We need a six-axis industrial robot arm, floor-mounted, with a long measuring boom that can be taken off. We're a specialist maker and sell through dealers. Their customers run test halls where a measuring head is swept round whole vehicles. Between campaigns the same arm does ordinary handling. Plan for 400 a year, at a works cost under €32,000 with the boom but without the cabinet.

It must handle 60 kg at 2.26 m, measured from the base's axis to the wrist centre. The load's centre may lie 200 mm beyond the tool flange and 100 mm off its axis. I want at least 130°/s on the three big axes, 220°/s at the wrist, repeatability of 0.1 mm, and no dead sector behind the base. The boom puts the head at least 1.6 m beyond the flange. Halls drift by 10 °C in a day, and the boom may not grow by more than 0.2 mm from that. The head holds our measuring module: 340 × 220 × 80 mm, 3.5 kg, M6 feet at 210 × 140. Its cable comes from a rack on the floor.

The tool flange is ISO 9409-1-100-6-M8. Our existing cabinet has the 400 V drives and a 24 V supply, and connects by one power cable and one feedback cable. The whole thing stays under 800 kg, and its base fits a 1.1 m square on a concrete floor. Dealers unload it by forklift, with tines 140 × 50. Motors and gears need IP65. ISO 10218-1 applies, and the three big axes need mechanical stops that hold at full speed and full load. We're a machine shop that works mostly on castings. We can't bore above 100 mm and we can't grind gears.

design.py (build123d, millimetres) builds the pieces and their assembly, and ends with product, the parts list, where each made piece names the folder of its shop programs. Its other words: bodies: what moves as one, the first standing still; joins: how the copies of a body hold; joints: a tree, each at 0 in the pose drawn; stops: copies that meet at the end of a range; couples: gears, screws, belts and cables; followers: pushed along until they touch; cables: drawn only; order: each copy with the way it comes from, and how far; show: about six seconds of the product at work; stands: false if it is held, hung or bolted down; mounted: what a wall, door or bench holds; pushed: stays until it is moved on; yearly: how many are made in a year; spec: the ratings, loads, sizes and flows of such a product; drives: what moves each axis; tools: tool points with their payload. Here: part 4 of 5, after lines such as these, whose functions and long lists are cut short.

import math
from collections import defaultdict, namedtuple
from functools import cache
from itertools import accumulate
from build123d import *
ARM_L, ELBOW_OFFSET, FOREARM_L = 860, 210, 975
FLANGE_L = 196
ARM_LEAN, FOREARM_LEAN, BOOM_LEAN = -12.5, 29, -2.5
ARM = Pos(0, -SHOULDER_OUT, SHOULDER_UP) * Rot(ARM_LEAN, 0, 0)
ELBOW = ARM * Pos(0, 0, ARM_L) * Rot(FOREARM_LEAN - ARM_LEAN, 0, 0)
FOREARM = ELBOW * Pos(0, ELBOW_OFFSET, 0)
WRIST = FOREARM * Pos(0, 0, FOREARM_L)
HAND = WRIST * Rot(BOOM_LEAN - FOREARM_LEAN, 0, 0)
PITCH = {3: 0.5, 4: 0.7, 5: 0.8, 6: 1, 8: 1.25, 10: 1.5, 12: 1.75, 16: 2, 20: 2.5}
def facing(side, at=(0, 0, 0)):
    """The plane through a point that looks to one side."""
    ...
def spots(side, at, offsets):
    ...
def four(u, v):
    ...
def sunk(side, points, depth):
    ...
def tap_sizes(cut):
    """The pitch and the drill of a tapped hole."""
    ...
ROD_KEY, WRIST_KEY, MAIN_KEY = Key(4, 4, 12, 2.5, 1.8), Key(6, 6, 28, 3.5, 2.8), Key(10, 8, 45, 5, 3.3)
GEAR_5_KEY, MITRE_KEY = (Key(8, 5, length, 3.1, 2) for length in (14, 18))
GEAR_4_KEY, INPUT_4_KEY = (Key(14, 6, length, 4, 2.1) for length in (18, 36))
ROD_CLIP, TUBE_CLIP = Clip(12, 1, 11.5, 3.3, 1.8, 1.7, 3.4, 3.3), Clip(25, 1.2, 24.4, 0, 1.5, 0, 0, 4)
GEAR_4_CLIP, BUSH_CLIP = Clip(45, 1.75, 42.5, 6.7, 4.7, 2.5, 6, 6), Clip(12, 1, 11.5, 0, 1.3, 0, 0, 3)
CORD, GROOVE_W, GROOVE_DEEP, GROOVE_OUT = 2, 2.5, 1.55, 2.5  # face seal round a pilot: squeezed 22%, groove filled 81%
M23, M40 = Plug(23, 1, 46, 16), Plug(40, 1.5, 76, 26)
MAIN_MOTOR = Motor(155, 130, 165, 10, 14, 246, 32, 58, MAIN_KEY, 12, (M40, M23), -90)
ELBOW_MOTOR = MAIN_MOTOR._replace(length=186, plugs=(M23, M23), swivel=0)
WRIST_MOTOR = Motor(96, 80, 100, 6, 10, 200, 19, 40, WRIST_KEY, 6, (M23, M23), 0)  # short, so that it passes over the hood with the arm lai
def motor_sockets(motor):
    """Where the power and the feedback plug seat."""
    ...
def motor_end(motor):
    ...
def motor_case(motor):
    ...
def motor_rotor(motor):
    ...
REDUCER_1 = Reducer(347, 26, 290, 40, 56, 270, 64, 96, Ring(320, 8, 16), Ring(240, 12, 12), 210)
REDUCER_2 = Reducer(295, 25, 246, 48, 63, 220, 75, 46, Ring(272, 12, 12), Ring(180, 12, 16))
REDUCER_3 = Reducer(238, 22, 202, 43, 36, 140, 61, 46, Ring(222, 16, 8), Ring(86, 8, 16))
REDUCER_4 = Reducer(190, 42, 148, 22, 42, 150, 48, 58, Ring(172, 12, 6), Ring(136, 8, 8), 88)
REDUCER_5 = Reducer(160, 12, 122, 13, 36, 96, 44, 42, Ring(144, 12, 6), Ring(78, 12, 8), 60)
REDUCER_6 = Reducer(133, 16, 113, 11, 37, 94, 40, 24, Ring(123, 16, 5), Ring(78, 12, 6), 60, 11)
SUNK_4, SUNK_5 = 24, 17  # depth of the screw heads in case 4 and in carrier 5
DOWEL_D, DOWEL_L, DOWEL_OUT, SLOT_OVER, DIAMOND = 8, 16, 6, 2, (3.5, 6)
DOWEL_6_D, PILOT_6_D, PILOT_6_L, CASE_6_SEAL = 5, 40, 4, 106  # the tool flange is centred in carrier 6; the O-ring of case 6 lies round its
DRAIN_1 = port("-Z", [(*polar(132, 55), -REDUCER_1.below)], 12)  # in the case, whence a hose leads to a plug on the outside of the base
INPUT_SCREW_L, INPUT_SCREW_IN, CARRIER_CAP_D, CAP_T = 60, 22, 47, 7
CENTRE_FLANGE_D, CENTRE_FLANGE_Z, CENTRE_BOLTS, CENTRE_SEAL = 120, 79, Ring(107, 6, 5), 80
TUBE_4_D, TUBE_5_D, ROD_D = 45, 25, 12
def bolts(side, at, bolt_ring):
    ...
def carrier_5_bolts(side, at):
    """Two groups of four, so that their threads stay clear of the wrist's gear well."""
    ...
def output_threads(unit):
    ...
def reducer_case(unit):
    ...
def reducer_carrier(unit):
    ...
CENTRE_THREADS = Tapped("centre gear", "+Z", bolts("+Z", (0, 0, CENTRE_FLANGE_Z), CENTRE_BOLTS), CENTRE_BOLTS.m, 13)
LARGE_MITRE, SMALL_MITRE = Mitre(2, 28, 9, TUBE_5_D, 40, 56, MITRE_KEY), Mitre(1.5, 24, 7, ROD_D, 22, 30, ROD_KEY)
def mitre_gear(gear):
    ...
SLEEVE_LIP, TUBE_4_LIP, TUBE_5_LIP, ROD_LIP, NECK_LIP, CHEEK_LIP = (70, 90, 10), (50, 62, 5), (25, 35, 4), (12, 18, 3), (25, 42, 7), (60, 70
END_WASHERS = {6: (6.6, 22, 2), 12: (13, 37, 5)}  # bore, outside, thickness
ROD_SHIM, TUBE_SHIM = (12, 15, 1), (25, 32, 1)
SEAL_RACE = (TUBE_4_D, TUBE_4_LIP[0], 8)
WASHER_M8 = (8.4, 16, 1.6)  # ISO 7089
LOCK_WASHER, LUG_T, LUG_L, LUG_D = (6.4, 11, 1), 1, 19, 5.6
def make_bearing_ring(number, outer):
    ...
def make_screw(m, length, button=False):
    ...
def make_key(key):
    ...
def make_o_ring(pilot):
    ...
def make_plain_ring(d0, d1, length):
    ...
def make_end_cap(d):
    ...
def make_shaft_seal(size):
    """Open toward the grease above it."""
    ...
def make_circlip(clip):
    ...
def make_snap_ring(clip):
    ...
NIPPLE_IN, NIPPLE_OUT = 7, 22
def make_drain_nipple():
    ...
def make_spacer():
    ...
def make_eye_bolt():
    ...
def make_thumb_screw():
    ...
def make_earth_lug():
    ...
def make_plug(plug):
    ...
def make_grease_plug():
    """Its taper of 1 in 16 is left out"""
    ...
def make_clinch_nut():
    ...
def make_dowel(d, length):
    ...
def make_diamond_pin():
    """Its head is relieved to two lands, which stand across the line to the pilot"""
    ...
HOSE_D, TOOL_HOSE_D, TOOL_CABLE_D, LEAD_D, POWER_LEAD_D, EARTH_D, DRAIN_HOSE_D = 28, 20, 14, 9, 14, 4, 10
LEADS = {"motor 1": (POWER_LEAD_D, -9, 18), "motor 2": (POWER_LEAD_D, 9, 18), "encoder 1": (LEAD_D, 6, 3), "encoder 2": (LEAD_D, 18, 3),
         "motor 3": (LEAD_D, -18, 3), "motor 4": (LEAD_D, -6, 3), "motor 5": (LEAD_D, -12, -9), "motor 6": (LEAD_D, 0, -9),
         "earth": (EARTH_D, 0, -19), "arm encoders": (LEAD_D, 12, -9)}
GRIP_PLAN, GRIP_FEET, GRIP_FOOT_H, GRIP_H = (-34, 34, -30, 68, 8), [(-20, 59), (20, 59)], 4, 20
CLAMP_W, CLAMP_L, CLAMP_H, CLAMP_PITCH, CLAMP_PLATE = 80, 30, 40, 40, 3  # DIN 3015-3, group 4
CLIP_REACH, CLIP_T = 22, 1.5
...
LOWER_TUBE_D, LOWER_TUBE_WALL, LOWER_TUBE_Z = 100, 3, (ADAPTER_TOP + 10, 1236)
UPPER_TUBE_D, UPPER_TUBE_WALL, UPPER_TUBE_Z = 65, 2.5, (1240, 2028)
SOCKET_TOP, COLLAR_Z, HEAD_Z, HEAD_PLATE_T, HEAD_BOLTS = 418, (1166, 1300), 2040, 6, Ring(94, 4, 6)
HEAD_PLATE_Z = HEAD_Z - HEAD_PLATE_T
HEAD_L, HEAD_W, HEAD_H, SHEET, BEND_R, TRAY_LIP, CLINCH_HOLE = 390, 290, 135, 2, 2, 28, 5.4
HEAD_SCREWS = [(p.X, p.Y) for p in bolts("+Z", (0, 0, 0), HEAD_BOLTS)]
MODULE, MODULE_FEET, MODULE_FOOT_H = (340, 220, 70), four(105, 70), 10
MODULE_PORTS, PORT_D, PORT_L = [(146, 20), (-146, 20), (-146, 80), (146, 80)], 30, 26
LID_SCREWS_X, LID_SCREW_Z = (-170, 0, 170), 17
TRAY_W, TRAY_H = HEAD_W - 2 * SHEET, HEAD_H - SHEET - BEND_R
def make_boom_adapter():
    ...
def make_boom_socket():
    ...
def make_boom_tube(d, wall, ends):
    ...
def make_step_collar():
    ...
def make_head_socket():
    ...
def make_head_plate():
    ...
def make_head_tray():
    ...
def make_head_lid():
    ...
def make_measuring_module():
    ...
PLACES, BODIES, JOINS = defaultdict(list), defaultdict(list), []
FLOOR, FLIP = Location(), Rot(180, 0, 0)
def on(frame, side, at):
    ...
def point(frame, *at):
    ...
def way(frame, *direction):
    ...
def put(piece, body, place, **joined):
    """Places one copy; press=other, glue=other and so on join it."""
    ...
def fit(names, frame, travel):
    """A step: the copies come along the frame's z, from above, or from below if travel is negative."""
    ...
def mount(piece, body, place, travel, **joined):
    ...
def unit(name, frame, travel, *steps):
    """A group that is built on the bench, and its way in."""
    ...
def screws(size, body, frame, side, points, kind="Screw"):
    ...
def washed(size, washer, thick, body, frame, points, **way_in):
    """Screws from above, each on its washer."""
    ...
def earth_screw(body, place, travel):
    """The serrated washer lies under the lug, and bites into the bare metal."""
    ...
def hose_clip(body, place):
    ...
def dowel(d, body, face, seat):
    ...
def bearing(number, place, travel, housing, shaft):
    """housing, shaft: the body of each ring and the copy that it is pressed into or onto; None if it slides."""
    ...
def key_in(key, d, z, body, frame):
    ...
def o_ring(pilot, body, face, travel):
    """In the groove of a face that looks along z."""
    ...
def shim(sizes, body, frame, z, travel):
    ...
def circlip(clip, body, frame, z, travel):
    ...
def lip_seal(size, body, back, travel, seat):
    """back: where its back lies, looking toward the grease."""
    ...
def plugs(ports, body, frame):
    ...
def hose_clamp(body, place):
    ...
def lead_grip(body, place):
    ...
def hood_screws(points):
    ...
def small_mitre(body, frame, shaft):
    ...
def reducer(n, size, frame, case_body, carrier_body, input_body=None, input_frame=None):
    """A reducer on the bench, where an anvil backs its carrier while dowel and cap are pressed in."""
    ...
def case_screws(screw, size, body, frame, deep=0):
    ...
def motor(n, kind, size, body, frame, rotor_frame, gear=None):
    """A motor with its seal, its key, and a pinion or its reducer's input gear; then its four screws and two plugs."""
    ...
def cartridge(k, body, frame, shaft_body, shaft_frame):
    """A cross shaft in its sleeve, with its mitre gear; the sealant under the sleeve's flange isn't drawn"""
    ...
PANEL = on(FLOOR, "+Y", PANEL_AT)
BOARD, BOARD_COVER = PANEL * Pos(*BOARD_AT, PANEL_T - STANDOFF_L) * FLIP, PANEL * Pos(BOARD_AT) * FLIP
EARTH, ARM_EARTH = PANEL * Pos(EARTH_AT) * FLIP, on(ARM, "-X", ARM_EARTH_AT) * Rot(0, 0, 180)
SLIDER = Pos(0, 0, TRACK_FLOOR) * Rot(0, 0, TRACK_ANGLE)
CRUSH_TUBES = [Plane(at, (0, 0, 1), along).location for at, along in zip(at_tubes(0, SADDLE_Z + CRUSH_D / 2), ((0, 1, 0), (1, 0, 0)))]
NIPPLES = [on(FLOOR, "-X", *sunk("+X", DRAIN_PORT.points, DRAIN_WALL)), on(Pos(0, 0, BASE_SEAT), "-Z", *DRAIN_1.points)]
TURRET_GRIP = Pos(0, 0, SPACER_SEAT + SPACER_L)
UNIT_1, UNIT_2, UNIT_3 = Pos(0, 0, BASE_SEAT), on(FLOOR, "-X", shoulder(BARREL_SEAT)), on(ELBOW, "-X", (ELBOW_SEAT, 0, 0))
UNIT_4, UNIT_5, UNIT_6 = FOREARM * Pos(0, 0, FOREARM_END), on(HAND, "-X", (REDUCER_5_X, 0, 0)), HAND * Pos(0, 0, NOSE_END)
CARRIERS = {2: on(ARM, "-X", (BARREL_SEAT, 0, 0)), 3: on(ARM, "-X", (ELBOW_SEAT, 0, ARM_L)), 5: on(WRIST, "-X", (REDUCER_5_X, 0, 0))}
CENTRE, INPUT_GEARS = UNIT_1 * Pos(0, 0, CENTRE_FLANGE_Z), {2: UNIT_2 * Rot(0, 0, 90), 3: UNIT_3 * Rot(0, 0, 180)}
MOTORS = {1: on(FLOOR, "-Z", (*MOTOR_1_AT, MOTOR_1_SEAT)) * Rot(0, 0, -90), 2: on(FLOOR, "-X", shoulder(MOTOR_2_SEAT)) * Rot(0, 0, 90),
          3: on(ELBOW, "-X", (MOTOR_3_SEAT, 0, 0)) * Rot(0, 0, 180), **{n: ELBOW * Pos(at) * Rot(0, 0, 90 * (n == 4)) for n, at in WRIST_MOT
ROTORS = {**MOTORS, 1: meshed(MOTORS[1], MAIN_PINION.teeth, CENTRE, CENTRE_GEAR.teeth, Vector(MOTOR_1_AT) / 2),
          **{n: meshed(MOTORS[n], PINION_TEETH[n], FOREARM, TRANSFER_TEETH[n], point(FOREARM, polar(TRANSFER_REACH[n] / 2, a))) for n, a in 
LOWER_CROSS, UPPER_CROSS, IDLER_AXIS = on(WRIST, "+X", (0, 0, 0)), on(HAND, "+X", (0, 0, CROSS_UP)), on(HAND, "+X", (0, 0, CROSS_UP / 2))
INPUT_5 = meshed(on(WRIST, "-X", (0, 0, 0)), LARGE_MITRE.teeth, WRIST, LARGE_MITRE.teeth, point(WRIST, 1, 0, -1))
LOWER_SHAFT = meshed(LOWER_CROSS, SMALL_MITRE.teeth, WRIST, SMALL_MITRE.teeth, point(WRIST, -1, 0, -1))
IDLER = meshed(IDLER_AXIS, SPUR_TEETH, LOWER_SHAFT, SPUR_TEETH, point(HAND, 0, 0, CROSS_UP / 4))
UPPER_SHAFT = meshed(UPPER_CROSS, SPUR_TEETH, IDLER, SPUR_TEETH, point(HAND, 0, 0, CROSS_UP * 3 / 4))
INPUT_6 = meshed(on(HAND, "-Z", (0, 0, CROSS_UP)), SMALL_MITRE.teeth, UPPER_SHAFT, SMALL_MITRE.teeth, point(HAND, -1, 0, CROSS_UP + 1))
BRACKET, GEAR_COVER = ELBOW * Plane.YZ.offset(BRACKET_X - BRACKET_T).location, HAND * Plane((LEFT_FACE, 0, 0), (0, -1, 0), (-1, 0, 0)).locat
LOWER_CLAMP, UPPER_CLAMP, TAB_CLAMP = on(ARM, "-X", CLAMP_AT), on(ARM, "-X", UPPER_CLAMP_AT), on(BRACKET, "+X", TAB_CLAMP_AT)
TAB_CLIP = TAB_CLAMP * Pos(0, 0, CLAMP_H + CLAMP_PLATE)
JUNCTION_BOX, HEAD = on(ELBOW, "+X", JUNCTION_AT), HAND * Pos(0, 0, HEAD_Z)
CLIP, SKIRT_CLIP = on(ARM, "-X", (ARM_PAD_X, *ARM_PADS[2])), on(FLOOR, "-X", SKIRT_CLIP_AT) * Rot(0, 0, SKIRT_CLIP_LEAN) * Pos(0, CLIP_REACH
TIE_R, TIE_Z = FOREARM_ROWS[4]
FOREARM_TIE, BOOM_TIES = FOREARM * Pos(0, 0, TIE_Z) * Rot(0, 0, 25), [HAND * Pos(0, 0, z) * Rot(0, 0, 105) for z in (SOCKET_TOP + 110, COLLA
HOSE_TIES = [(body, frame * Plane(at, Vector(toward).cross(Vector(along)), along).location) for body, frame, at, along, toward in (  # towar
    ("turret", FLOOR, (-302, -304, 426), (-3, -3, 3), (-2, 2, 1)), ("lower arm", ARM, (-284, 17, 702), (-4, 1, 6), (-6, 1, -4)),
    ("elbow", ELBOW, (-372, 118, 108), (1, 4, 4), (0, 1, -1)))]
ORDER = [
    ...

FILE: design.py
    *unit("panel", PANEL, 60, mount("Connector plate", "base", PANEL, 10),
          fit([put("Standoff", "base", PANEL * Pos(u, v, PANEL_T) * FLIP, press="Connector plate-1") for u, v in STANDOFFS], PANEL, 20),
          mount("Encoder board", "base", BOARD, 20),
          screws("M3x6", "base", BOARD, "+Z", [(u, v, BOARD_T) for u, v in BOARD_HOLES]),
          *unit("board cover", BOARD_COVER, 40, mount("Board cover", "base", BOARD_COVER, 10), mount("Board seal", "base", BOARD_COVER * Pos(0, 0, GROOVE_DEEP / 2), -10),
                fit([put("Grommet", "base", BOARD_COVER * Pos(at)) for at in GROMMET_HOLES.points], BOARD_COVER, 15)),
          screws("M3x12", "base", PANEL, "+Z", BOARD_COVER_BOLTS),
          *[mount(f"{name} socket", "base", PANEL * Pos(*at, -SOCKET_T), -40) for name, at in CONNECTORS.items()],
          *[screws(f"M{size.screw}x10", "base", PANEL, "+Z", CONNECTOR_SCREWS[name]) for name, size in SOCKETS.items()],
          *earth_screw("base", EARTH, 30)),
    *washed("M6x16", "Lock washer", LOCK_WASHER[2], "base", PANEL, [(u, v, PANEL_T) for u, v in PANEL_SCREWS]),
    # axis 1
    *unit("reducer 1", UNIT_1, 120, *reducer(1, REDUCER_1, UNIT_1, "base", "turret", "input 1", UNIT_1), mount("Drain nipple", "base", NIPPLES[1], 20)),
    case_screws("M16x50", REDUCER_1, "base", UNIT_1),
    o_ring(CENTRE_SEAL, "input 1", CENTRE, 20),
    mount("Centre gear", "input 1", CENTRE, 30),
    screws("M5x20", "input 1", CENTRE, "+Z", sunk("+Z", CENTRE_GEAR_CUTS[0].points, CENTRE_GEAR_CUTS[0].depth)),
    mount("Shaft seal", "input 1", CENTRE * Pos(0, 0, SEAL_SEAT), 30, press="Centre gear-1"),
    mount("Stop slider", "stop slider", SLIDER, 70),
    mount("Stop keeper", "base", KEEPER, 40),
    screws("M6x12", "base", KEEPER, "+Z", [(x, y, STOP_KEEPER.thick) for x, y in KEEPER_SCREWS], "Button screw"),
    fit([put("Crush tube", "base", place) for place in CRUSH_TUBES], FLOOR, 60),
    screws("M6x45", "base", FLOOR, "+Z", at_tubes(SADDLE_L / 2, SADDLE_Z + CRUSH_D)),
    mount("Turret", "turret", FLOOR, 80),
    screws("M12x60", "turret", FLOOR, "+Z", sunk("+Z", TURRET_BOLTS, TURRET_SUNK)),
    o_ring(SLEEVE_SEAL, "turret", Pos(0, 0, SLEEVE_SEAT), 20),
    mount("Cable sleeve", "turret", Pos(0, 0, SLEEVE_SEAT), 200),
    screws("M4x10", "turret", FLOOR, "+Z", bolts("+Z", (0, 0, SLEEVE_SEAT + SLEEVE_T), SLEEVE_BOLTS)),
    *plugs(TURRET_PORTS, "turret", FLOOR),
    *motor(1, "Main", MAIN_MOTOR, "turret", MOTORS[1], ROTORS[1], "Main pinion"),
    fit([put("Spacer", "turret", Pos(at)) for at in SPACERS_AT], FLOOR, 30),
    *lead_grip("turret", TURRET_GRIP), *hose_clamp("turret", TURRET_CLAMP),
    # axis 2
    mount("Forward buffer", "turret", on(FLOOR, "toe", TOE_AT), 22),
    *unit("reducer 2", UNIT_2, 100, *reducer(2, REDUCER_2, UNIT_2, "turret", "lower arm")),
    case_screws("M12x45", REDUCER_2, "turret", UNIT_2),
    *motor(2, "Main", MAIN_MOTOR, "turret", MOTORS[2], ROTORS[2]),
    fit(put("Lower arm", "lower arm", ARM), UNIT_2, 200),
    screws("M16x40", "lower arm", ARM, "-X", bolts("-X", (ARM_DISH + ARM_SUNK, 0, 0), REDUCER_2.out_bolts)),
    mount("Shoulder cover", "lower arm", on(ARM, "-X", (ARM_DISH, 0, 0)), 50),
    screws("M5x10", "lower arm", ARM, "-X", spots("-X", (ARM_DISH - COVER_T, 0, 0), SHOULDER_COVER_SCREWS), "Button screw"),
    mount("Shoulder buffer", "lower arm", on(ARM, "+Y", BUFFER_AT), 30),
    *[mount("Elbow buffer", "lower arm", on(ARM, side, at), 30) for side, at in ELBOW_BUFFERS.items()],
    *earth_screw("lower arm", ARM_EARTH, 140),
    # axis 3
    *unit("elbow", UNIT_3, -60, {"put": [put("Elbow housing", "elbow", ELBOW)]},
          *unit("reducer 3", UNIT_3, 120, *reducer(3, REDUCER_3, UNIT_3, "elbow", "lower arm")),
          case_screws("M8x35", REDUCER_3, "elbow", UNIT_3),
          *plugs(ELBOW_PORTS, "elbow", ELBOW), mount("Eye bolt", "elbow", ELBOW * Pos(EYE_AT), 30), dowel(DOWEL_D, "elbow", FOREARM * Pos(FOREARM_DOWEL), "Elbow housing-1")),
    screws("M16x55", "lower arm", ARM, "-X", bolts("-X", (ARM_POCKET, 0, ARM_L), REDUCER_3.out_bolts)),
    *motor(3, "Elbow", ELBOW_MOTOR, "elbow", MOTORS[3], ROTORS[3]),
    mount("Elbow cover", "lower arm", on(ARM, "-X", (ELBOW_COVER_X, 0, ARM_L)), 20),
    screws("M5x10", "lower arm", ARM, "-X", spots("-X", (ELBOW_COVER_X - COVER_T, 0, ARM_L), ELBOW_COVER_SCREWS), "Button screw"),
    # axis 4, and the shafts of the wrist
    *unit("forearm", FOREARM, 130, mount("Forearm", "elbow", FOREARM, 10),
          *unit("reducer 4", UNIT_4, 50, *reducer(4, REDUCER_4, UNIT_4, "elbow", "wrist", "shaft 4", UNIT_4)),
          case_screws("M6x30", REDUCER_4, "elbow", UNIT_4, SUNK_4),
          *unit("outer tube", FOREARM, -620, mount("Outer tube", "shaft 4", FOREARM, 10),
                bearing("6809", FOREARM * Pos(0, 0, RETAINER_SEAT), -60, ("elbow", "Forearm-1"), ("shaft 4", "Outer tube-1")),
                mount("Seal race", "shaft 4", FOREARM * Pos(0, 0, GEAR_4_TOP), -50, press="Outer tube-1"),
                lip_seal(TUBE_5_LIP, "shaft 4", on(FOREARM, "-Z", (0, 0, TUBE_5_LIP_Z)), 30, "Outer tube-1"),
                bearing("6805", FOREARM * Pos(0, 0, TUBE_4_Z[0]), -60, ("shaft 4", "Outer tube-1"), ("shaft 5", None)),
                *[key_in(key, TUBE_4_D, z, "shaft 4", FOREARM) for key, z in TUBE_4_KEYS.items()]),
          o_ring(RETAINER_SEAL, "elbow", on(FOREARM, "-Z", (0, 0, RETAINER_SEAT)), 50),
          *unit("retainer", FOREARM, -50, mount("Seal retainer", "elbow", FOREARM, 10),
                lip_seal(TUBE_4_LIP, "elbow", on(FOREARM, "-Z", (0, 0, RETAINER_Z + TUBE_4_LIP[2])), 20, "Seal retainer-1")),
          screws("M5x16", "elbow", FOREARM, "-Z", RETAINER_CUTS[0].points, "Button screw"),
          mount("Transfer gear 4", "shaft 4", FOREARM, -40),
          circlip(GEAR_4_CLIP, "shaft 4", FOREARM, GEAR_4_CLIP_Z, -20),
          *unit("wrist", WRIST, 700, mount("Wrist body", "wrist", WRIST, 10), *plugs(WRIST_PORTS, "wrist", WRIST),
                mount("Diamond pin", "wrist", on(WRIST, "-Z", *sunk("-Z", WRIST_PIN, DOWEL_L - DOWEL_OUT)), 30, press="Wrist body-1"),
                lip_seal(NECK_LIP, "wrist", WRIST * Pos(0, 0, NECK_LIP_Z), 130, "Wrist body-1"),
                bearing("6005", FOREARM * Pos(0, 0, ROOT_BEARING_Z), -40, ("wrist", "Wrist body-1"), ("shaft 5", None)),
                *unit("middle tube", FOREARM, 940, mount("Middle tube", "shaft 5", FOREARM, 10, glue="Bearing 6005 inner-1"),
                      circlip(TUBE_CLIP, "shaft 5", FOREARM, TUBE_CLIPS[1], 50), bearing("6005", WRIST * Pos(0, 0, NECK_BEARING_Z), 50, ("wrist", None), ("shaft 5", "Middle tube-1")),
                      shim(TUBE_SHIM, "shaft 5", WRIST, NECK_BEARING_TOP, 40), key_in(MITRE_KEY, TUBE_5_D, MITRE_KEY_Z, "shaft 5", WRIST),
                      mount("Large mitre gear", "shaft 5", WRIST, 40, press="Middle tube-1")),
                shim(TUBE_SHIM, "shaft 5", FOREARM, ROOT_BEARING_Z - TUBE_SHIM[2], -670), circlip(TUBE_CLIP, "shaft 5", FOREARM, TUBE_CLIPS[0], -670),
                *unit("inner rod", FOREARM, 960, mount("Inner rod", "shaft 6", FOREARM, 10), circlip(BUSH_CLIP, "shaft 6", FOREARM, BUSH_CLIPS[0], 470),
                      *unit("steady bush", FOREARM, 470, mount("Steady bush", "shaft 5", FOREARM * Pos(0, 0, BUSH_Z), 10),
                            *[mount("Bush O-ring", "shaft 5", FOREARM * Pos(0, 0, BUSH_Z + z), travel, press="Middle tube-1") for z, travel in zip(BUSH_RINGS, (-10, 10))]),
                      circlip(BUSH_CLIP, "shaft 6", FOREARM, BUSH_CLIPS[1], 470),
                      bearing("6801", FOREARM * Pos(0, 0, ROD_BEARINGS_Z[1]), 40, ("shaft 5", None), ("shaft 6", "Inner rod-1")), shim(ROD_SHIM, "shaft 6", FOREARM, TUBE_5_Z[1], 30),
                      key_in(ROD_KEY, ROD_D, ROD_KEYS[1], "shaft 6", FOREARM), *small_mitre("shaft 6", WRIST, "Inner rod-1")),
                lip_seal(ROD_LIP, "shaft 5", on(FOREARM, "-Z", (0, 0, ROD_LIP_Z)), 40, "Middle tube-1"),
                bearing("6801", FOREARM * Pos(0, 0, ROD_BEARINGS_Z[0]), -40, ("shaft 5", "Middle tube-1"), ("shaft 6", "Inner rod-1"))),
          *washed("M8x30", "Washer M8", WASHER_M8[2], "wrist", WRIST, bolts("+Z", (0, 0, WRIST_FLANGE_TOP), REDUCER_4.out_bolts)),
          circlip(TUBE_CLIP, "shaft 5", FOREARM, TUBE_CLIPS[2], -60),
          key_in(GEAR_5_KEY, TUBE_5_D, TUBE_5_KEYS[GEAR_5_KEY], "shaft 5", FOREARM),
          mount("Transfer gear 5", "shaft 5", FOREARM, -60),
          circlip(TUBE_CLIP, "shaft 5", FOREARM, TUBE_CLIPS[3], -40),
          shim(ROD_SHIM, "shaft 6", FOREARM, TUBE_5_Z[0] - ROD_SHIM[2], -30),
          key_in(ROD_KEY, ROD_D, ROD_KEYS[0], "shaft 6", FOREARM),
          mount("Transfer gear 6", "shaft 6", FOREARM, -40, press="Inner rod-1"),
          circlip(ROD_CLIP, "shaft 6", FOREARM, ROD_CLIPS[0], -10),
          o_ring(FOREARM_SEAL, "elbow", on(FOREARM, "-Z", (0, 0, FOREARM_ROOT)), 90)),
    *washed("M8x25", "Washer M8", WASHER_M8[2], "elbow", FOREARM, bolts("+Z", (0, 0, FOREARM_FACE), FOREARM_BOLTS), travel=900),
    *[step for n in (4, 5, 6) for step in motor(n, "Wrist", WRIST_MOTOR, "elbow", MOTORS[n], ROTORS[n], f"Wrist pinion {n}")],
    # axis 5
    mount("Tilting fork", "hand", HAND, 160),
    *unit("reducer 5", UNIT_5, -100, *reducer(5, REDUCER_5, UNIT_5, "hand", "wrist", "input 5", INPUT_5 * Pos(0, 0, -REDUCER_5_X)),
          o_ring(REDUCER_5.body, "hand", UNIT_5 * Pos(0, 0, REDUCER_5.thick), 70),
          key_in(MITRE_KEY, TUBE_5_D, MITRE_KEY_Z, "input 5", INPUT_5), mount("Large mitre gear", "input 5", INPUT_5, 40, press="Reducer 5 input-1")),
    screws("M8x55", "wrist", CARRIERS[5], "-Z", carrier_5_bolts("-Z", (0, 0, SUNK_5 - REDUCER_5.below))),
    mount("Reducer cover", "hand", UNIT_5, -30),
    screws("M6x35", "hand", UNIT_5, "-Z", bolts("-Z", (0, 0, -RIGHT_COVER_T), REDUCER_5.case_bolts)),
    *cartridge(1, "wrist", LOWER_CROSS, "lower cross shaft", LOWER_SHAFT),
    lip_seal(CHEEK_LIP, "hand", on(HAND, "-X", (-FORK_GAP - 0.5, 0, 0)), 50, "Tilting fork-1"),
    bearing("6812", LOWER_CROSS * Pos(0, 0, CARTRIDGE_OUT), -50, ("hand", "Tilting fork-1"), ("wrist", "Bearing sleeve-1")),
    # the cap goes in under the fork's bridge, once both meshes have been gauged through the crown
    mount("Wrist cap", "wrist", WRIST * Pos(0, 0, KNUCKLE_TOP), 20, press="Wrist body-1") | {"path": [way(WRIST, 0, 0, CAP_T + 0.2), way(WRIST, 0, -120, 0)]},
    # axis 6
    *cartridge(2, "hand", UPPER_CROSS, "upper cross shaft", UPPER_SHAFT),
    mount("Cheek gear", "lower cross shaft", LOWER_SHAFT, -40),
    mount("Cheek gear", "upper cross shaft", UPPER_SHAFT, -40),
    circlip(ROD_CLIP, "lower cross shaft", LOWER_SHAFT, CHEEK_CLIP_Z, -20),
    circlip(ROD_CLIP, "upper cross shaft", UPPER_SHAFT, CHEEK_CLIP_Z, -20),
    mount("Idler pin", "hand", IDLER_AXIS, -50, press="Tilting fork-1"),
    *unit("idler", IDLER, -50, mount("Idler gear", "idler", IDLER, 10), bearing("6001", IDLER * Pos(0, 0, IDLER_BEARING_Z), 20, ("idler", "Idler gear-1"), ("hand", "Idler pin-1"))),
    circlip(ROD_CLIP, "hand", IDLER_AXIS, IDLER_BEARING_Z - ROD_CLIP.thick, -20),
    *unit("gear cover", GEAR_COVER, 20, mount("Gear cover", "hand", GEAR_COVER, 10), mount("Cover seal", "hand", GEAR_COVER * Pos(0, 0, GROOVE_DEEP / 2), -10)),
    screws("M4x16", "hand", GEAR_COVER, "+Z", LEFT_COVER.cuts[0].points, "Button screw"),
    *plugs([LEFT_COVER_PORT], "hand", GEAR_COVER), *plugs([FORK_PORT], "hand", HAND),
    *unit("reducer 6", UNIT_6, 60, *reducer(6, REDUCER_6, UNIT_6, "hand", "flange", "input 6", INPUT_6 * FLIP * Pos(0, 0, NOSE_END - CROSS_UP)),
          key_in(ROD_KEY, ROD_D, CROSS_KEYS[1], "input 6", INPUT_6), *small_mitre("input 6", INPUT_6, "Reducer 6 input-1")),
    case_screws("M5x25", REDUCER_6, "hand", UNIT_6),
    *unit("tool flange", HAND, 20, mount("Tool flange", "flange", HAND, 10), dowel(DOWEL_D, "flange", HAND * Pos(TOOL_PIN[0]), "Tool flange-1")),
    screws("M6x16", "flange", HAND, "+Z", sunk("+Z", TOOL_FLANGE_CUTS[0].points, TOOL_FLANGE_CUTS[0].depth)),
    # harness
    fit(put("Hose bracket", "elbow", BRACKET), BRACKET, -20),
    screws("M8x16", "elbow", BRACKET, "-Z", [(y, z, 0) for y, z in BRACKET_SCREWS]),
    mount("Hose clamp", "elbow", TAB_CLAMP, 60), mount("Hose clip", "elbow", TAB_CLIP, 20), screws("M8x55", "elbow", TAB_CLIP, "+Z", [(0, 0, CLIP_T)]),
    mount("Junction box", "elbow", JUNCTION_BOX, 20),
    screws("M5x12", "elbow", JUNCTION_BOX, "+Z", [(u, v, 4) for u, v in JUNCTION_HOLES]),
    *[mount(name, "elbow", JUNCTION_BOX * junction_seat(u), 20) for name, (u, _) in zip(("Arm power plug", "Feedback plug"), JUNCTION_SOCKETS)],
    *hose_clamp("lower arm", LOWER_CLAMP), *hose_clamp("lower arm", UPPER_CLAMP),
    *hose_clip("lower arm", CLIP), *hose_clip("turret", SKIRT_CLIP),
    mount("Hood", "turret", FLOOR, 400) | {"from": way(Rot(-HOOD_PULL, 0, 0))},
    *[step | {"path": [(0, 0, 30), (out, 0, 0)]} for points, out in ((HOOD_SCREWS[:3], -200), (HOOD_SCREWS[3:4], 200)) for step in hood_screws(points)],
    *[step | {"travel": 400} for step in hood_screws(HOOD_SCREWS[4:])],
    # boom: from adapter to head socket it is one unit for life, bonded over glass scrim in a jig beforehand, and goes on and off at the flange
    mount("Boom adapter", "flange", HAND, 20),
    screws("M8x25", "flange", HAND, "+Z", bolts("+Z", (0, 0, FLANGE_L + ADAPTER_T), TOOL_BOLTS)),
    mount("Boom socket", "flange", HAND, 30),
    screws("M6x25", "flange", HAND, "+Z", bolts("+Z", (0, 0, LOWER_TUBE_Z[0]), NECK_BOLTS)),
    mount("Lower boom tube", "flange", HAND * Pos(0, 0, LOWER_TUBE_Z[0]), 90, glue="Boom socket-1"),
    mount("Step collar", "flange", HAND, 90, glue="Lower boom tube-1"),
    mount("Upper boom tube", "flange", HAND * Pos(0, 0, UPPER_TUBE_Z[0]), 80, glue="Step collar-1"),
    mount("Head socket", "flange", HAND, 90, glue="Upper boom tube-1"),
    mount("Head plate", "flange", HAND * Pos(0, 0, HEAD_PLATE_Z), 20),
    *unit("tray", HEAD, 20, mount("Head tray", "flange", HEAD, 10),
          *[mount("Clinch nut", "flange", on(HEAD, side, (x, y, LID_SCREW_Z)), 10, press="Head tray-1")
            for side, y in (("-Y", TRAY_W / 2 - SHEET), ("+Y", SHEET - TRAY_W / 2)) for x in LID_SCREWS_X]),

    screws("M6x20", "flange", HEAD, "+Z", [(x, y, SHEET) for x, y in HEAD_SCREWS]),
    mount("Measuring module", "flange", HEAD * Pos(0, 0, SHEET), 170),
    screws("M6x20", "flange", HEAD, "-Z", [(x, y, -HEAD_PLATE_T) for x, y in MODULE_FEET]),
    mount("Head lid", "flange", HEAD * Pos(0, 0, HEAD_H) * FLIP, -150),
    *[mount("Thumb screw" if x else "Button screw M4x8", "flange", on(HEAD, side, (x, y, LID_SCREW_Z)), 40) for x in LID_SCREWS_X for side, y in (("+Y", HEAD_W / 2), ("-Y", -HEAD_W / 2))],
    {"put": [put("Forearm tie", "elbow", FOREARM_TIE, tie="Forearm-1"), *[put("Boom tie", "flange", tie, tie="Lower boom tube-1") for tie in BOOM_TIES]], "in_place": "tied"},
    {"put": [put("Hose tie", body, tie) for body, tie in HOSE_TIES], "in_place": "tied"},
    *[mount(f"{name} plug", "base", PANEL * Pos(*at, SOCKET_SEAT - SOCKET_T), 30) for name, at in CONNECTORS.items()],
]

# ---------------------------------------------------------------- cables
LINK_FRAMES = {"base": FLOOR, "turret": FLOOR, "lower arm": ARM, "elbow": ELBOW, "hand": HAND, "flange": HAND}
RISING, FALLING, FORWARD, ACROSS = (0, 0, 1), (0, 0, -1), (0, -1, 0), (1, 0, 0)


def via(body, *marks, frame=None):
    """Stations on one link: (x, y, z) or (x, y, z, direction)."""
    frame = frame or LINK_FRAMES[body]
    return [[body, point(frame, *m[:3]), way(frame, *m[3]) if len(m) > 3 else None] for m in marks]


def s_bend(start, end):
    """Stations on two like arcs between ends that point the same way."""
    (body, a, along), (_, b, _) = start, end
    chord = (b - a).normalized()
    quarter = (along + chord) * (b - a).length / (4 + 4 * along.dot(chord))
    return [start, [body, a + quarter, None], [body, (a + b) / 2, chord * 2 * along.dot(chord) - along], [body, b - quarter, None], end]


def cable(d, *runs, finish="black rubber"):
    marks = [mark for run in runs for mark in run]
    chords = [(b[1] - a[1]).normalized() for a, b in zip(marks, marks[1:])]
    heading = [a + b for a, b in zip(chords[:1] + chords, chords + chords[-1:])]
    return {"d": d, "finish": finish, "through": [[body, p, (free if given is None else given).normalized()] for (body, p, given), free in zip(marks, heading)]}


def through_axis_1(name):
    """A lead from the power socket or its header, through the base's grip, the sleeve and the turret's grip."""
    _, x, y = LEADS[name]
    mouth, *gripped = via("base", *[(-x, y, z, FALLING) for z in (GRIP_H, 0, -110)], frame=BASE_GRIP)
    if name in LEAD_HEADERS:
        header, grommet = at_header(LEAD_HEADERS[name], RISING)
        start = [header, *s_bend(grommet, mouth)]
    else:
        start = [*from_socket("Power", x, y), mouth]
    return (start + gripped + via("base", (x, y, SLEEVE_SEAT - SLEEVE_L, RISING))
            + via("turret", *[(x, y, z, RISING) for z in (0, GRIP_H)], frame=TURRET_GRIP))


def into_plug(n, size, k):
    return via("turret" if n < 3 else "elbow", (0, 0, size.plugs[k].length, FALLING), frame=MOTORS[n] * motor_sockets(size)[k])


def through_clamp(body, clamp, side):
    return via(body, *[(x, side * CLAMP_PITCH / 2, CLAMP_H / 2, ACROSS) for x in (-CLAMP_L / 2, CLAMP_L / 2)], frame=clamp)


def through_clip(body, clip):
    return via(body, (0, -CLIP_REACH, TOOL_HOSE_D / 2 + 2, ACROSS), frame=clip)


def into_hose(side, across, up):
    """Where a lead enters its hose, through a rubber bung that the turret's clamp squeezes."""
    return via("turret", *[(x, side * CLAMP_PITCH / 2 + across, CLAMP_H / 2 + up, ACROSS) for x in (-CLAMP_L, -CLAMP_L / 2)], frame=TURRET_CLAMP)


def arch(name):
    """The crest of a lead between the turret's grip and its hose."""
    _, x, y = LEADS[name]
    return via("turret", (x - 28, y - 40, GRIP_H + 46 + y, (-2, -3, 0)), frame=TURRET_GRIP)


def into_junction(k):
    u, plug = JUNCTION_SOCKETS[k]
    return via("elbow", (0, 0, plug.length, FALLING), frame=JUNCTION_BOX * junction_seat(u))


def from_socket(name, dx=0, dz=0):
    u, v = CONNECTORS[name]
    return via("base", (u + dx, BASE_FLAT - SOCKET_T - SOCKET_BACK, PANEL_Z - v + dz, FORWARD))


def at_header(name, direction=RISING):
    """A lead at its header, and where it leaves the grommet above."""
    u, v = BOARD_HEADERS[name]
    return via("base", (u, v, BOARD_T + 1, direction), frame=BOARD) + via("base", (u, v, BOARD_COVER_H + GROMMET_OUT, direction), frame=BOARD_COVER)


def from_junction(k):
    return via("elbow", (-JUNCTION[1] / 2 - GLAND_H, *GLANDS[k], (-1, 0, 0)), frame=JUNCTION_BOX)


def into_lug(body, place):
    return via(body, (LUG_L, 0, LOCK_WASHER[2] + LUG_D / 2, (-1, 0, 0)), frame=place)


def in_tie(body, frame, r, d=TOOL_CABLE_D):
    return via(body, (0, r + d / 2 + 1, 4, RISING), frame=frame)


def tied(k):
    """The power hose in one of the ties that hold the tool hose to it."""
    body, frame = HOSE_TIES[k]
    return via(body, (0, 0, 4, RISING), frame=frame)


def beside(k):
    return in_tie(*HOSE_TIES[k], HOSE_D / 2, TOOL_HOSE_D)


def at_port(k, direction, off=0):
    x, y = MODULE_PORTS[k]
    return via("flange", (x + off, y, HEAD_Z + SHEET - PORT_L, direction))


LEAD_HEADERS = {"encoder 1": "J2", "encoder 2": "J3", "arm encoders": "J4"}
IN_HOSE = {"motor 3": (-1, -4.5, 4.5), "motor 4": (-1, 4.5, 4.5), "motor 5": (-1, -4.5, -4.5), "motor 6": (-1, 4.5, -4.5), "earth": (-1, 9.5, 0), "arm encoders": (1, 0, 0)}  # in a bore of 23
TO_MOTORS = {"motor 1": (1, 0, [(-2, 66, 482), (16, 150, 508)]), "encoder 1": (1, 1, [(-30, 0, 505), (-6, 140, 548)]),
             "motor 2": (2, 0, [(-4, -41, 479, (-1, -4, 0)), (1, -113, 454), (81, -211, 409)]), "encoder 2": (2, 1, [(5, -35, 458, (-1, -2, 0)), (-22, -112, 452), (20, -175, 462), (90, -245, 465)])}
EARTH_GREEN = "#9bbd2f plastic"
FLOOR_LOOP = [(-900, -700), (-950, -350), (-1350, -100), (-1350, 250), (-1000, 300), (-640, 170)]  # from the measuring rack; its bight is the slack for axis 1
SERVICE_TURN = [(*polar(95, a), z) for a, z in zip(range(180, 541, 60), range(220, 320, 15))]  # a loose turn round the adapter, which pays out for axes 4 to 6
CABLES = [
    cable(HOSE_D, through_clamp("turret", TURRET_CLAMP, -1), via("turret", (-190, -230, 417), (-256, -275, 408)), tied(0),  # power hose
          via("lower arm", (-317, 29, -24)), through_clamp("lower arm", LOWER_CLAMP, 1), via("lower arm", (-244, 16, 250), (-216, 16, 440), (-222, 16, 610)), tied(1),
          through_clamp("lower arm", UPPER_CLAMP, 1), tied(2), via("elbow", (-284, 246, 204)), through_clamp("elbow", TAB_CLAMP, 1),
          via("elbow", (12, 366, 208, (5, 8, -2)), (100, 413, 135, (7, -3, -7))), into_junction(0)),
    cable(HOSE_D, through_clamp("turret", TURRET_CLAMP, 1), via("turret", (-182, -264, 403), (-294, -364, 403)),  # signal hose
          via("lower arm", (-329, -25, -43)), through_clamp("lower arm", LOWER_CLAMP, -1),
          via("lower arm", (-244, -16, 250), (-216, -16, 440), (-222, -16, 610), (-284, -15, 704, (-4, 0, 6))),
          through_clamp("lower arm", UPPER_CLAMP, -1), via("elbow", (-360, 96, 136), (-276, 232, 238)), through_clamp("elbow", TAB_CLAMP, -1),
          via("elbow", (10, 365, 250, (5, 8, -2)), (99, 410, 185, (7, -3, -7))), into_junction(1)),
    cable(TOOL_HOSE_D, via("base", *[(x, y, TOOL_HOSE_D / 2 + 1) for x, y in FLOOR_LOOP[:-1]]),  # tool hose; its last length trails with the turret
          via("turret", (*FLOOR_LOOP[-1], TOOL_HOSE_D / 2 + 1), (-440, 40, 40), (-345, -70, 175)), through_clip("turret", SKIRT_CLIP), via("turret", (-321, -166, 316)), beside(0),
          via("lower arm", (-358, 14, -32), (-344, -64, 100), (-316, -42, 290)), through_clip("lower arm", CLIP), via("lower arm", (-296, 8, 590)), beside(1),
          via("lower arm", (-346, 62, 776)), beside(2), via("elbow", (-282, 282, 192)), through_clip("elbow", TAB_CLIP)),
    cable(TOOL_CABLE_D, through_clip("elbow", TAB_CLIP), via("elbow", (-29, 333, 293), (-25, 304, 353)), in_tie("elbow", FOREARM_TIE, TIE_R),  # tool cable
          via("elbow", (-42, 276, 590), (-78, 308, 745)), via("hand", (-116, 72, -30), (-106, 66, 140)), via("flange", *SERVICE_TURN, (-66, -62, 375), (-58, -42, 450)),
          *[in_tie("flange", tie, LOWER_TUBE_D / 2) for tie in BOOM_TIES],
          via("flange", (-62, -22, 1220), (-18, -62, 1330), (80, -96, 1540), (112, -26, 1790)), at_port(0, RISING)),
    cable(6, via("flange", (-18, -62, 1330), (50, -74, 1500), (104, -20, 1760)), at_port(3, RISING), finish="grey plastic"),  # thin cable beside it
    *[cable(6, at_port(1, FALLING, off), via("flange", (x + 20, 10, 1950), (x + 50, 45, z), (x + 20, 88, 1950)), at_port(2, RISING, off), finish="#b9c26a plastic")
      for off, x, z in ((-6, -150, 1895), (6, -120, 1915))],  # links under the head
    cable(LEAD_D, from_socket("Feedback"), via("base", (-20, 218, 163)), at_header("J1", FALLING)[::-1]),
    cable(EARTH_D, from_socket("Power", -23, -8), via("base", (-47, 248, 73, (-1, 0, -1)), (-58, 260, 62, (-2, 10, -1))), into_lug("base", EARTH), finish=EARTH_GREEN),  # protective earth
    cable(EARTH_D, via("lower arm", (-222, 16, 610), (-198, 4, 655)), into_lug("lower arm", ARM_EARTH), finish=EARTH_GREEN),
    *[cable(LEADS[name][0], through_axis_1(name), via("turret", *way_there), into_plug(n, MAIN_MOTOR, k)) for name, (n, k, way_there) in TO_MOTORS.items()],
    *[cable(LEADS[name][0], through_axis_1(name), arch(name), into_hose(*place), finish=EARTH_GREEN if name == "earth" else "black rubber") for name, place in IN_HOSE.items()],
    cable(DRAIN_HOSE_D, via("base", (0, 0, NIPPLE_OUT, RISING), frame=NIPPLES[1]), via("base", (100, 150, 100, (1, 2, 0))),  # drain hose of reducer 1
          via("base", (0, 0, NIPPLE_OUT, FALLING), frame=NIPPLES[0]), finish="#e6e4dc plastic"),
    *[cable(LEAD_D, from_junction(6 + k), via("elbow", (x - 12, y + 80, -110), (35, y + 10, -185), (-26, y, -135, RISING)), into_plug(3, ELBOW_MOTOR, k)) for k, (x, y) in enumerate(((138, 15), (158, -15)))],
    *[cable(LEAD_D, from_junction(k), via("elbow", *bends), into_plug(4, WRIST_MOTOR, k)) for k, bends in enumerate((((90, 298, -27), (-14, 310, 9)), ((143, 290, -30), (-33, 310, 23))))],
    *[cable(LEAD_D, s_bend(*from_junction(gland), *into_plug(n, WRIST_MOTOR, k))) for n, glands in ((5, (2, 3)), (6, (5, 4))) for k, gland in enumerate(glands)],
    *[cable(d, via("base", (u, BASE_FLAT - SOCKET_T + SOCKET_SEAT + size.plug.length, PANEL_Z - v, (0, 1, 0)), (150, 540 - u / 2, 14), (520, 300 - u / 2, 14), (760 - u / 2, -170, 14), (880 - u / 2, -520, 14)))
      for d, size, (u, v) in zip((26, 20), SOCKETS.values(), CONNECTORS.values())],  # floor cables to the cabinet
]


def copies(name, piece):
    return [place * piece for place in PLACES[name]]


if __name__ == "__main__":
    assembly = Compound(children=[
        *copies("Foot plate", make_foot_plate()),  # Foot plate
        *copies("Base", make_base()),  # Base
        *copies("Hose clamp", make_hose_clamp()),  # Hose clamp
        *copies("Base pan", make_base_pan()),  # Base pan
        *copies("Fork hoop", make_fork_hoop()),  # Fork hoop
        *copies("Connector plate", make_connector_plate()),  # Connector plate
        *copies("Standoff", make_plain_ring(3, STANDOFF_D, STANDOFF_L)),  # Standoff
        *copies("Encoder board", make_encoder_board()),  # Encoder board
        *copies("Board cover", make_board_cover()),  # Board cover
        *copies("Board seal", make_board_seal()),  # Board seal
        *copies("Grommet", make_grommet()),  # Grommet
        *copies("Power socket", make_socket(SOCKETS["Power"])),  # Power socket
        *copies("Feedback socket", make_socket(SOCKETS["Feedback"])),  # Feedback socket
        *copies("Earth lug", make_earth_lug()),  # Earth lug
        *copies("Lock washer", make_plain_ring(*LOCK_WASHER)),  # Lock washer
        *copies("Reducer 1 case", reducer_case(REDUCER_1)),  # Reducer 1 case
        *copies("Reducer 1 carrier", reducer_carrier(REDUCER_1)),  # Reducer 1 carrier
        *copies("Reducer 1 input", make_reducer_input(1)),  # Reducer 1 input
        *copies("Dowel 5x16", make_dowel(DOWEL_6_D, DOWEL_L)),  # Dowel 5x16
        *copies("Dowel 8x16", make_dowel(DOWEL_D, DOWEL_L)),  # Dowel 8x16
        *copies("Diamond pin", make_diamond_pin()),  # Diamond pin
        *copies("Dowel 12x30", make_dowel(*FOOT_DOWEL)),  # Dowel 12x30
        *copies("Centre gear", make_centre_gear()),  # Centre gear
        *copies("Shaft seal", make_shaft_seal(SLEEVE_LIP)),  # Shaft seal
        *copies("Shaft seal 50x62x5", make_shaft_seal(TUBE_4_LIP)),  # Shaft seal 50x62x5
        *copies("Shaft seal 25x35x4", make_shaft_seal(TUBE_5_LIP)),  # Shaft seal 25x35x4
        *copies("Shaft seal 12x18x3", make_shaft_seal(ROD_LIP)),  # Shaft seal 12x18x3
        *copies("Shaft seal 25x42x7", make_shaft_seal(NECK_LIP)),  # Shaft seal 25x42x7
        *copies("Shaft seal 60x70x7", make_shaft_seal(CHEEK_LIP)),  # Shaft seal 60x70x7
        *copies("Turret", make_turret()),  # Turret
        *copies("Stop slider", make_stop_slider()),  # Stop slider
        *copies("Stop keeper", make_stop_keeper()),  # Stop keeper
        *copies("Crush tube", make_crush_tube()),  # Crush tube
        *copies("Drain nipple", make_drain_nipple()),  # Drain nipple
        *copies("Lead grip", make_lead_grip()),  # Lead grip
        *copies("Spacer", make_spacer()),  # Spacer
        *copies("Cable sleeve", make_cable_sleeve()),  # Cable sleeve
        *copies("Grease plug", make_grease_plug()),  # Grease plug
        *copies("Main motor case", motor_case(MAIN_MOTOR)),  # Main motor case
        *copies("Main motor rotor", motor_rotor(MAIN_MOTOR)),  # Main motor rotor
        *copies("Main pinion", make_main_pinion()),  # Main pinion
        *copies("End washer M12", make_plain_ring(*END_WASHERS[12])),  # End washer M12
        *copies("Motor plug M23", make_plug(M23)),  # Motor plug M23
        *copies("Motor plug M40", make_plug(M40)),  # Motor plug M40
        *copies("Reducer 2 case", reducer_case(REDUCER_2)),  # Reducer 2 case
        *copies("Reducer 2 carrier", reducer_carrier(REDUCER_2)),  # Reducer 2 carrier
        *copies("Reducer 2 input", make_reducer_input(2)),  # Reducer 2 input
        *copies("Carrier cap", make_end_cap(CARRIER_CAP_D)),  # Carrier cap
        *copies("Lower arm", make_lower_arm()),  # Lower arm
        *copies("Shoulder cover", make_shoulder_cover()),  # Shoulder cover
        *copies("Shoulder buffer", make_buffer(SHOULDER_BUFFER)),  # Shoulder buffer
        *copies("Forward buffer", make_buffer(FORWARD_BUFFER)),  # Forward buffer
        *copies("Elbow buffer", make_buffer(ELBOW_BUFFER)),  # Elbow buffer
        *copies("Elbow housing", make_elbow_housing()),  # Elbow housing
        *copies("Reducer 3 case", reducer_case(REDUCER_3)),  # Reducer 3 case
        *copies("Reducer 3 carrier", reducer_carrier(REDUCER_3)),  # Reducer 3 carrier
        *copies("Reducer 3 input", make_reducer_input(3)),  # Reducer 3 input
        *copies("Elbow motor case", motor_case(ELBOW_MOTOR)),  # Elbow motor case
        *copies("Elbow motor rotor", motor_rotor(ELBOW_MOTOR)),  # Elbow motor rotor
        *copies("Elbow cover", make_elbow_cover()),  # Elbow cover
        *copies("Forearm", make_forearm()),  # Forearm
        *copies("Reducer 4 case", reducer_case(REDUCER_4)),  # Reducer 4 case
        *copies("Reducer 4 carrier", reducer_carrier(REDUCER_4)),  # Reducer 4 carrier
        *copies("Reducer 4 input", make_reducer_input(4)),  # Reducer 4 input
        *copies("Outer tube", make_outer_tube()),  # Outer tube
        *copies("Bearing 6809 outer", make_bearing_ring("6809", outer=True)),  # Bearing 6809 outer
        *copies("Bearing 6809 inner", make_bearing_ring("6809", outer=False)),  # Bearing 6809 inner
        *copies("Seal race", make_plain_ring(*SEAL_RACE)),  # Seal race
        *copies("Seal retainer", make_seal_retainer()),  # Seal retainer
        *copies("Circlip 45", make_circlip(GEAR_4_CLIP)),  # Circlip 45
        *copies("Transfer gear 4", make_transfer_gear(4)),  # Transfer gear 4
        *copies("Wrist body", make_wrist_body()),  # Wrist body
        *copies("Bearing 6005 outer", make_bearing_ring("6005", outer=True)),  # Bearing 6005 outer
        *copies("Bearing 6005 inner", make_bearing_ring("6005", outer=False)),  # Bearing 6005 inner
        *copies("Washer M8", make_plain_ring(*WASHER_M8)),  # Washer M8
        *copies("Middle tube", make_middle_tube()),  # Middle tube
        *copies("Steady bush", make_steady_bush()),  # Steady bush
        *copies("Bush O-ring", make_bush_ring()),  # Bush O-ring
        *copies("Bush snap ring", make_snap_ring(BUSH_CLIP)),  # Bush snap ring
        *copies("Bearing 6801 outer", make_bearing_ring("6801", outer=True)),  # Bearing 6801 outer
        *copies("Bearing 6801 inner", make_bearing_ring("6801", outer=False)),  # Bearing 6801 inner
        *copies("Circlip 25", make_snap_ring(TUBE_CLIP)),  # Circlip 25
        *copies("Large mitre gear", mitre_gear(LARGE_MITRE)),  # Large mitre gear
        *copies("Inner rod", make_inner_rod()),  # Inner rod
        *copies("Shim 12x15x1", make_plain_ring(*ROD_SHIM)),  # Shim 12x15x1
        *copies("Small mitre gear", mitre_gear(SMALL_MITRE)),  # Small mitre gear
        *copies("Circlip 12", make_circlip(ROD_CLIP)),  # Circlip 12
        *copies("Bearing 6805 outer", make_bearing_ring("6805", outer=True)),  # Bearing 6805 outer
        *copies("Bearing 6805 inner", make_bearing_ring("6805", outer=False)),  # Bearing 6805 inner
        *copies("Shim 25x32x1", make_plain_ring(*TUBE_SHIM)),  # Shim 25x32x1
        *copies("Transfer gear 5", make_transfer_gear(5)),  # Transfer gear 5
        *copies("Transfer gear 6", make_transfer_gear(6)),  # Transfer gear 6
        *copies("Wrist cap", make_end_cap(WRIST_CAP_D)),  # Wrist cap
        *copies("Wrist motor case", motor_case(WRIST_MOTOR)),  # Wrist motor case
        *copies("Wrist motor rotor", motor_rotor(WRIST_MOTOR)),  # Wrist motor rotor
        *copies("Wrist pinion 4", make_wrist_pinion(4)),  # Wrist pinion 4
        *copies("End washer M6", make_plain_ring(*END_WASHERS[6])),  # End washer M6
        *copies("Wrist pinion 5", make_wrist_pinion(5)),  # Wrist pinion 5
        *copies("Wrist pinion 6", make_wrist_pinion(6)),  # Wrist pinion 6
        *copies("Tilting fork", make_tilting_fork()),  # Tilting fork
        *copies("Reducer 5 case", reducer_case(REDUCER_5)),  # Reducer 5 case
        *copies("Reducer 5 carrier", reducer_carrier(REDUCER_5)),  # Reducer 5 carrier
        *copies("Reducer 5 input", make_reducer_input(5)),  # Reducer 5 input
        *copies("Reducer cover", make_reducer_cover()),  # Reducer cover
        *copies("Bearing sleeve", make_bearing_sleeve()),  # Bearing sleeve
        *copies("Cross shaft", make_cross_shaft()),  # Cross shaft
        *copies("Bearing 6001 outer", make_bearing_ring("6001", outer=True)),  # Bearing 6001 outer
        *copies("Bearing 6001 inner", make_bearing_ring("6001", outer=False)),  # Bearing 6001 inner
        *copies("Bearing 6812 outer", make_bearing_ring("6812", outer=True)),  # Bearing 6812 outer
        *copies("Bearing 6812 inner", make_bearing_ring("6812", outer=False)),  # Bearing 6812 inner
        *copies("Cheek gear", make_cheek_gear()),  # Cheek gear
        *copies("Idler pin", make_idler_pin()),  # Idler pin
        *copies("Idler gear", make_idler_gear()),  # Idler gear
        *copies("Gear cover", make_gear_cover()),  # Gear cover
        *copies("Cover seal", make_cover_seal()),  # Cover seal
        *copies("Reducer 6 case", reducer_case(REDUCER_6)),  # Reducer 6 case
        *copies("Reducer 6 carrier", reducer_carrier(REDUCER_6)),  # Reducer 6 carrier
        *copies("Reducer 6 input", make_reducer_input(6)),  # Reducer 6 input
        *copies("Tool flange", make_tool_flange()),  # Tool flange
        *copies("Hose bracket", make_hose_bracket()),  # Hose bracket
        *copies("Eye bolt", make_eye_bolt()),  # Eye bolt
        *copies("Junction box", make_junction_box()),  # Junction box
        *copies("Hose clip", make_hose_clip()),  # Hose clip
        *copies("Hood", make_hood()),  # Hood
        *copies("Hood sleeve", make_hood_sleeve()),  # Hood sleeve
        *copies("Boom adapter", make_boom_adapter()),  # Boom adapter
        *copies("Boom socket", make_boom_socket()),  # Boom socket
        *copies("Lower boom tube", make_boom_tube(LOWER_TUBE_D, LOWER_TUBE_WALL, LOWER_TUBE_Z)),  # Lower boom tube
        *copies("Step collar", make_step_collar()),  # Step collar
        *copies("Upper boom tube", make_boom_tube(UPPER_TUBE_D, UPPER_TUBE_WALL, UPPER_TUBE_Z)),  # Upper boom tube
        *copies("Head socket", make_head_socket()),  # Head socket
        *copies("Head plate", make_head_plate()),  # Head plate
        *copies("Head tray", make_head_tray()),  # Head tray
        *copies("Clinch nut", make_clinch_nut()),  # Clinch nut
        *copies("Measuring module", make_measuring_module()),  # Measuring module
        *copies("Head lid", make_head_lid()),  # Head lid
        *copies("Thumb screw", make_thumb_screw()),  # Thumb screw
        *copies("Forearm tie", make_cable_tie(TIE_R)),  # Forearm tie
        *copies("Boom tie", make_cable_tie(LOWER_TUBE_D / 2)),  # Boom tie
        *copies("Hose tie", make_cable_tie(HOSE_D / 2, TOOL_HOSE_D)),  # Hose tie
        *copies("Power plug", make_plug(SHELL_40)),  # Power plug
        *copies("Arm power plug", make_plug(SHELL_28)),  # Arm power plug
        *copies("Feedback plug", make_plug(SHELL_22)),  # Feedback plug
        *copies("Button screw M4x16", make_screw(4, 16, button=True)),  # Button screw M4x16
        *copies("Button screw M4x8", make_screw(4, 8, button=True)),  # Button screw M4x8
        *copies("Button screw M5x10", make_screw(5, 10, button=True)),  # Button screw M5x10
        *copies("Button screw M5x16", make_screw(5, 16, button=True)),  # Button screw M5x16
        *copies("Button screw M6x12", make_screw(6, 12, button=True)),  # Button screw M6x12
        *copies("Button screw M6x8", make_screw(6, 8, button=True)),  # Button screw M6x8
        *copies("Key 10x8x45", make_key(MAIN_KEY)),  # Key 10x8x45
        *copies("Key 4x4x12", make_key(ROD_KEY)),  # Key 4x4x12
        *copies("Key 8x5x14", make_key(GEAR_5_KEY)),  # Key 8x5x14
        *copies("Key 8x5x18", make_key(MITRE_KEY)),  # Key 8x5x18
        *copies("Key 14x6x18", make_key(GEAR_4_KEY)),  # Key 14x6x18
        *copies("Key 14x6x36", make_key(INPUT_4_KEY)),  # Key 14x6x36
        *copies("Key 6x6x28", make_key(WRIST_KEY)),  # Key 6x6x28
        *copies("O-ring 106", make_o_ring(106)),  # O-ring 106
        *copies("O-ring 122", make_o_ring(122)),  # O-ring 122
        *copies("O-ring 130", make_o_ring(130)),  # O-ring 130
        *copies("O-ring 148", make_o_ring(148)),  # O-ring 148
        *copies("O-ring 202", make_o_ring(202)),  # O-ring 202
        *copies("O-ring 210", make_o_ring(210)),  # O-ring 210
        *copies("O-ring 246", make_o_ring(246)),  # O-ring 246
        *copies("O-ring 290", make_o_ring(290)),  # O-ring 290
        *copies("O-ring 60", make_o_ring(60)),  # O-ring 60
        *copies("O-ring 67", make_o_ring(67)),  # O-ring 67
        *copies("O-ring 80", make_o_ring(80)),  # O-ring 80
        *copies("O-ring 88", make_o_ring(88)),  # O-ring 88
        *copies("Screw M10x25", make_screw(10, 25)),  # Screw M10x25
        *copies("Screw M12x25", make_screw(12, 25)),  # Screw M12x25
        *copies("Screw M12x45", make_screw(12, 45)),  # Screw M12x45
        *copies("Screw M12x60", make_screw(12, 60)),  # Screw M12x60
        *copies("Screw M16x40", make_screw(16, 40)),  # Screw M16x40
        *copies("Screw M16x45", make_screw(16, 45)),  # Screw M16x45
        *copies("Screw M16x50", make_screw(16, 50)),  # Screw M16x50
        *copies("Screw M16x55", make_screw(16, 55)),  # Screw M16x55
        *copies("Screw M20x55", make_screw(20, 55)),  # Screw M20x55
        *copies("Screw M3x10", make_screw(3, 10)),  # Screw M3x10
        *copies("Screw M3x6", make_screw(3, 6)),  # Screw M3x6
        *copies("Screw M3x12", make_screw(3, 12)),  # Screw M3x12
        *copies("Screw M4x10", make_screw(4, 10)),  # Screw M4x10
        *copies("Screw M4x16", make_screw(4, 16)),  # Screw M4x16
        *copies("Screw M5x12", make_screw(5, 12)),  # Screw M5x12
        *copies("Screw M5x20", make_screw(5, 20)),  # Screw M5x20
        *copies("Screw M5x25", make_screw(5, 25)),  # Screw M5x25
        *copies("Screw M6x16", make_screw(6, 16)),  # Screw M6x16
        *copies("Screw M6x20", make_screw(6, 20)),  # Screw M6x20
        *copies("Screw M6x25", make_screw(6, 25)),  # Screw M6x25
        *copies("Screw M6x30", make_screw(6, 30)),  # Screw M6x30
        *copies("Screw M6x35", make_screw(6, 35)),  # Screw M6x35
        *copies("Screw M6x45", make_screw(6, 45)),  # Screw M6x45
        *copies("Screw M8x16", make_screw(8, 16)),  # Screw M8x16
        *copies("Screw M8x25", make_screw(8, 25)),  # Screw M8x25
        *copies("Screw M8x30", make_screw(8, 30)),  # Screw M8x30
        *copies("Screw M8x35", make_screw(8, 35)),  # Screw M8x35
        *copies("Screw M8x55", make_screw(8, 55)),  # Screw M8x55
    ])

RED, BLACK = "#d41f38 paint", "#1c1e1e paint"
IRON, CAST_ALUMINIUM, BAR_ALUMINIUM, SHEET_ALUMINIUM = "ductile iron", "aluminium A356", "aluminium 6061-T6", "aluminium 5052-H32"
MILD_STEEL, SHAFT_STEEL, GEAR_STEEL, TOUGH_STEEL = "mild steel S235", "steel C45", "case-hardening steel 16MnCr5", "alloy steel 42CrMo4"
MADE = {
    (IRON, BLACK): ["Base"],
    (IRON, RED): ["Turret", "Lower arm", "Elbow housing"],
    (CAST_ALUMINIUM, RED): ["Forearm", "Wrist body", "Tilting fork"],
    ("ABS", "#d41f38 plastic"): ["Hood"],
    (MILD_STEEL, "zinc steel"): ["Foot plate", "Base pan", "Stop keeper", "Crush tube"],
    (SHAFT_STEEL, "zinc steel"): ["Stop slider"],
    ("sintered bronze", "bronze"): ["Steady bush"],
    (MILD_STEEL, BLACK): ["Fork hoop", "Connector plate"],
    (MILD_STEEL, RED): ["Hose bracket"],
    (SHEET_ALUMINIUM, RED): ["Shoulder cover", "Elbow cover", "Gear cover"],
    (BAR_ALUMINIUM, RED): ["Reducer cover"],
    (GEAR_STEEL, "ground steel"): ["Centre gear", "Main pinion", "Cheek gear", "Idler gear", *[f"{name} {n}" for name in ("Transfer gear", "Wrist pinion") for n in (4, 5, 6)]],
    (SHAFT_STEEL, "bright steel"): ["Cable sleeve", "Outer tube", "Middle tube", "Inner rod", "Bearing sleeve", "Cross shaft", "Idler pin"],
    (TOUGH_STEEL, "blackened steel"): ["Tool flange"],
    (BAR_ALUMINIUM, "aluminium"): ["Boom adapter", "Boom socket", "Step collar", "Seal retainer", "Board cover"],
    (BAR_ALUMINIUM, "black anodised aluminium"): ["Head socket"],
    (SHEET_ALUMINIUM, "aluminium"): ["Head plate"],
    (SHEET_ALUMINIUM, "#62686e paint"): ["Head tray", "Head lid"],
    ("FR4", "green plastic"): ["Encoder board"],
}


def bought(name, grams, finish, material="alloy steel", threads=(), **more):
    return {"bought": name, "grams": grams, "finish": finish, "material": material, **({"threads": list(threads)} if threads else {}), **more}


def thread(male, d, pitch, start, length):
    return {"male": male, "d": d, "pitch": pitch, "from": Vector(start), "to": Vector(start) + (0, 0, length)}


def threads_of(cut):
    return [thread(False, cut.d, tap_sizes(cut)[0], p, -cut.depth * facing(cut.side).z_dir.Z) for p in cut.points]


def socket_thread(plug, seat):
    return thread(True, plug.thread, plug.pitch, seat.position, 9) | {"to": point(seat, 0, 0, 9)}


def socket_threads(size):
    return [socket_thread(size.plug, Pos(0, 0, SOCKET_SEAT)), *[thread(False, size.screw, PITCH[size.screw], (u, v, SOCKET_T), -SOCKET_T) for u, v in four(size.holes, size.holes)]]


def cable_plug(name, plug, grams, material="aluminium A380"):
    return bought(name, grams, "nickel", material, [thread(False, plug.thread, plug.pitch, (0, 0, 0), 10)])


def motor_pieces(kind, size, rating, grams):
    name = f"AC servo motor 400 V {rating}, flange {size.side}, with 24 V spring brake, absolute encoder and thermistor"
    return {f"{kind} motor case": bought(name, grams[0], BLACK, threads=list(map(socket_thread, size.plugs, motor_sockets(size)))),
            f"{kind} motor rotor": bought(name, grams[1], "bright steel", threads=threads_of(motor_end(size)))}


def reducer_pieces(n, size, name, grams, finish="grey steel"):
    return {f"Reducer {n} case": bought(name, grams[0], finish, threads=threads_of(DRAIN_1) * (n == 1)),
            f"Reducer {n} carrier": bought(name, grams[1], "blackened steel", threads=threads_of(output_threads(size)) * (n != 5)),
            f"Reducer {n} input": bought(name, grams[2], "bright steel", threads=threads_of(CENTRE_THREADS) if n == 1 else ())}


def hinge(name, parent, child, frame, limits=None):
    return {"name": name, "type": "hinge", "on": parent, "moves": child, "at": frame.position, "axis": way(frame), **({"range": limits} if limits else {})}

def spinner(body, parent, frame):
    return hinge(body, parent, body, frame)


def couple(follows, drive, ratio, *between, **more):
    return {"follows": follows, "drive": drive, "ratio": ratio, "between": between, **more}


def drive(n, kind, copy, rated, peak, speed, **more):
    return {"joint": f"axis {n}", "by": [f"{kind} motor case-{copy}", f"{kind} motor rotor-{copy}"], "rated": rated, "peak": peak, "speed": speed, "brake": True, **more}


ELBOW_BEND, WRIST_BEND = FOREARM_LEAN - ARM_LEAN, BOOM_LEAN - FOREARM_LEAN
SEALED_BEARINGS = {"6005": 40, "6801": 3, "6805": 11, "6809": 20, "6812": 52}  # greased for life; grams of a ring
BEARING_PLAY = {"6801": " C3"}  # both thin rings of the rod's lower bearing are pressed
INSERTS = {"Power": "shell 40, insert 40-10, crimp contacts: 4 of 80 A, 9 of 46 A, 16 of 13 A, 500 V", "Feedback": "shell 22, insert 22-14, 19 crimp contacts of 13 A"}

product = {
    "name": "Six-axis industrial robot with measuring boom",
    "yearly": 400,
    "pieces": {
        **{name: {"folder": name.lower().replace(" ", "_"), "material": material, "finish": finish} for (material, finish), names in MADE.items() for name in names},
        **motor_pieces("Main", MAIN_MOTOR, "5.9 kW, 28 N m at 2000 rpm, 4500 rpm at most", (17500, 5300)),
        **motor_pieces("Elbow", ELBOW_MOTOR, "3 kW, 14 N m at 2000 rpm, 4500 rpm at most", (11500, 3500)),
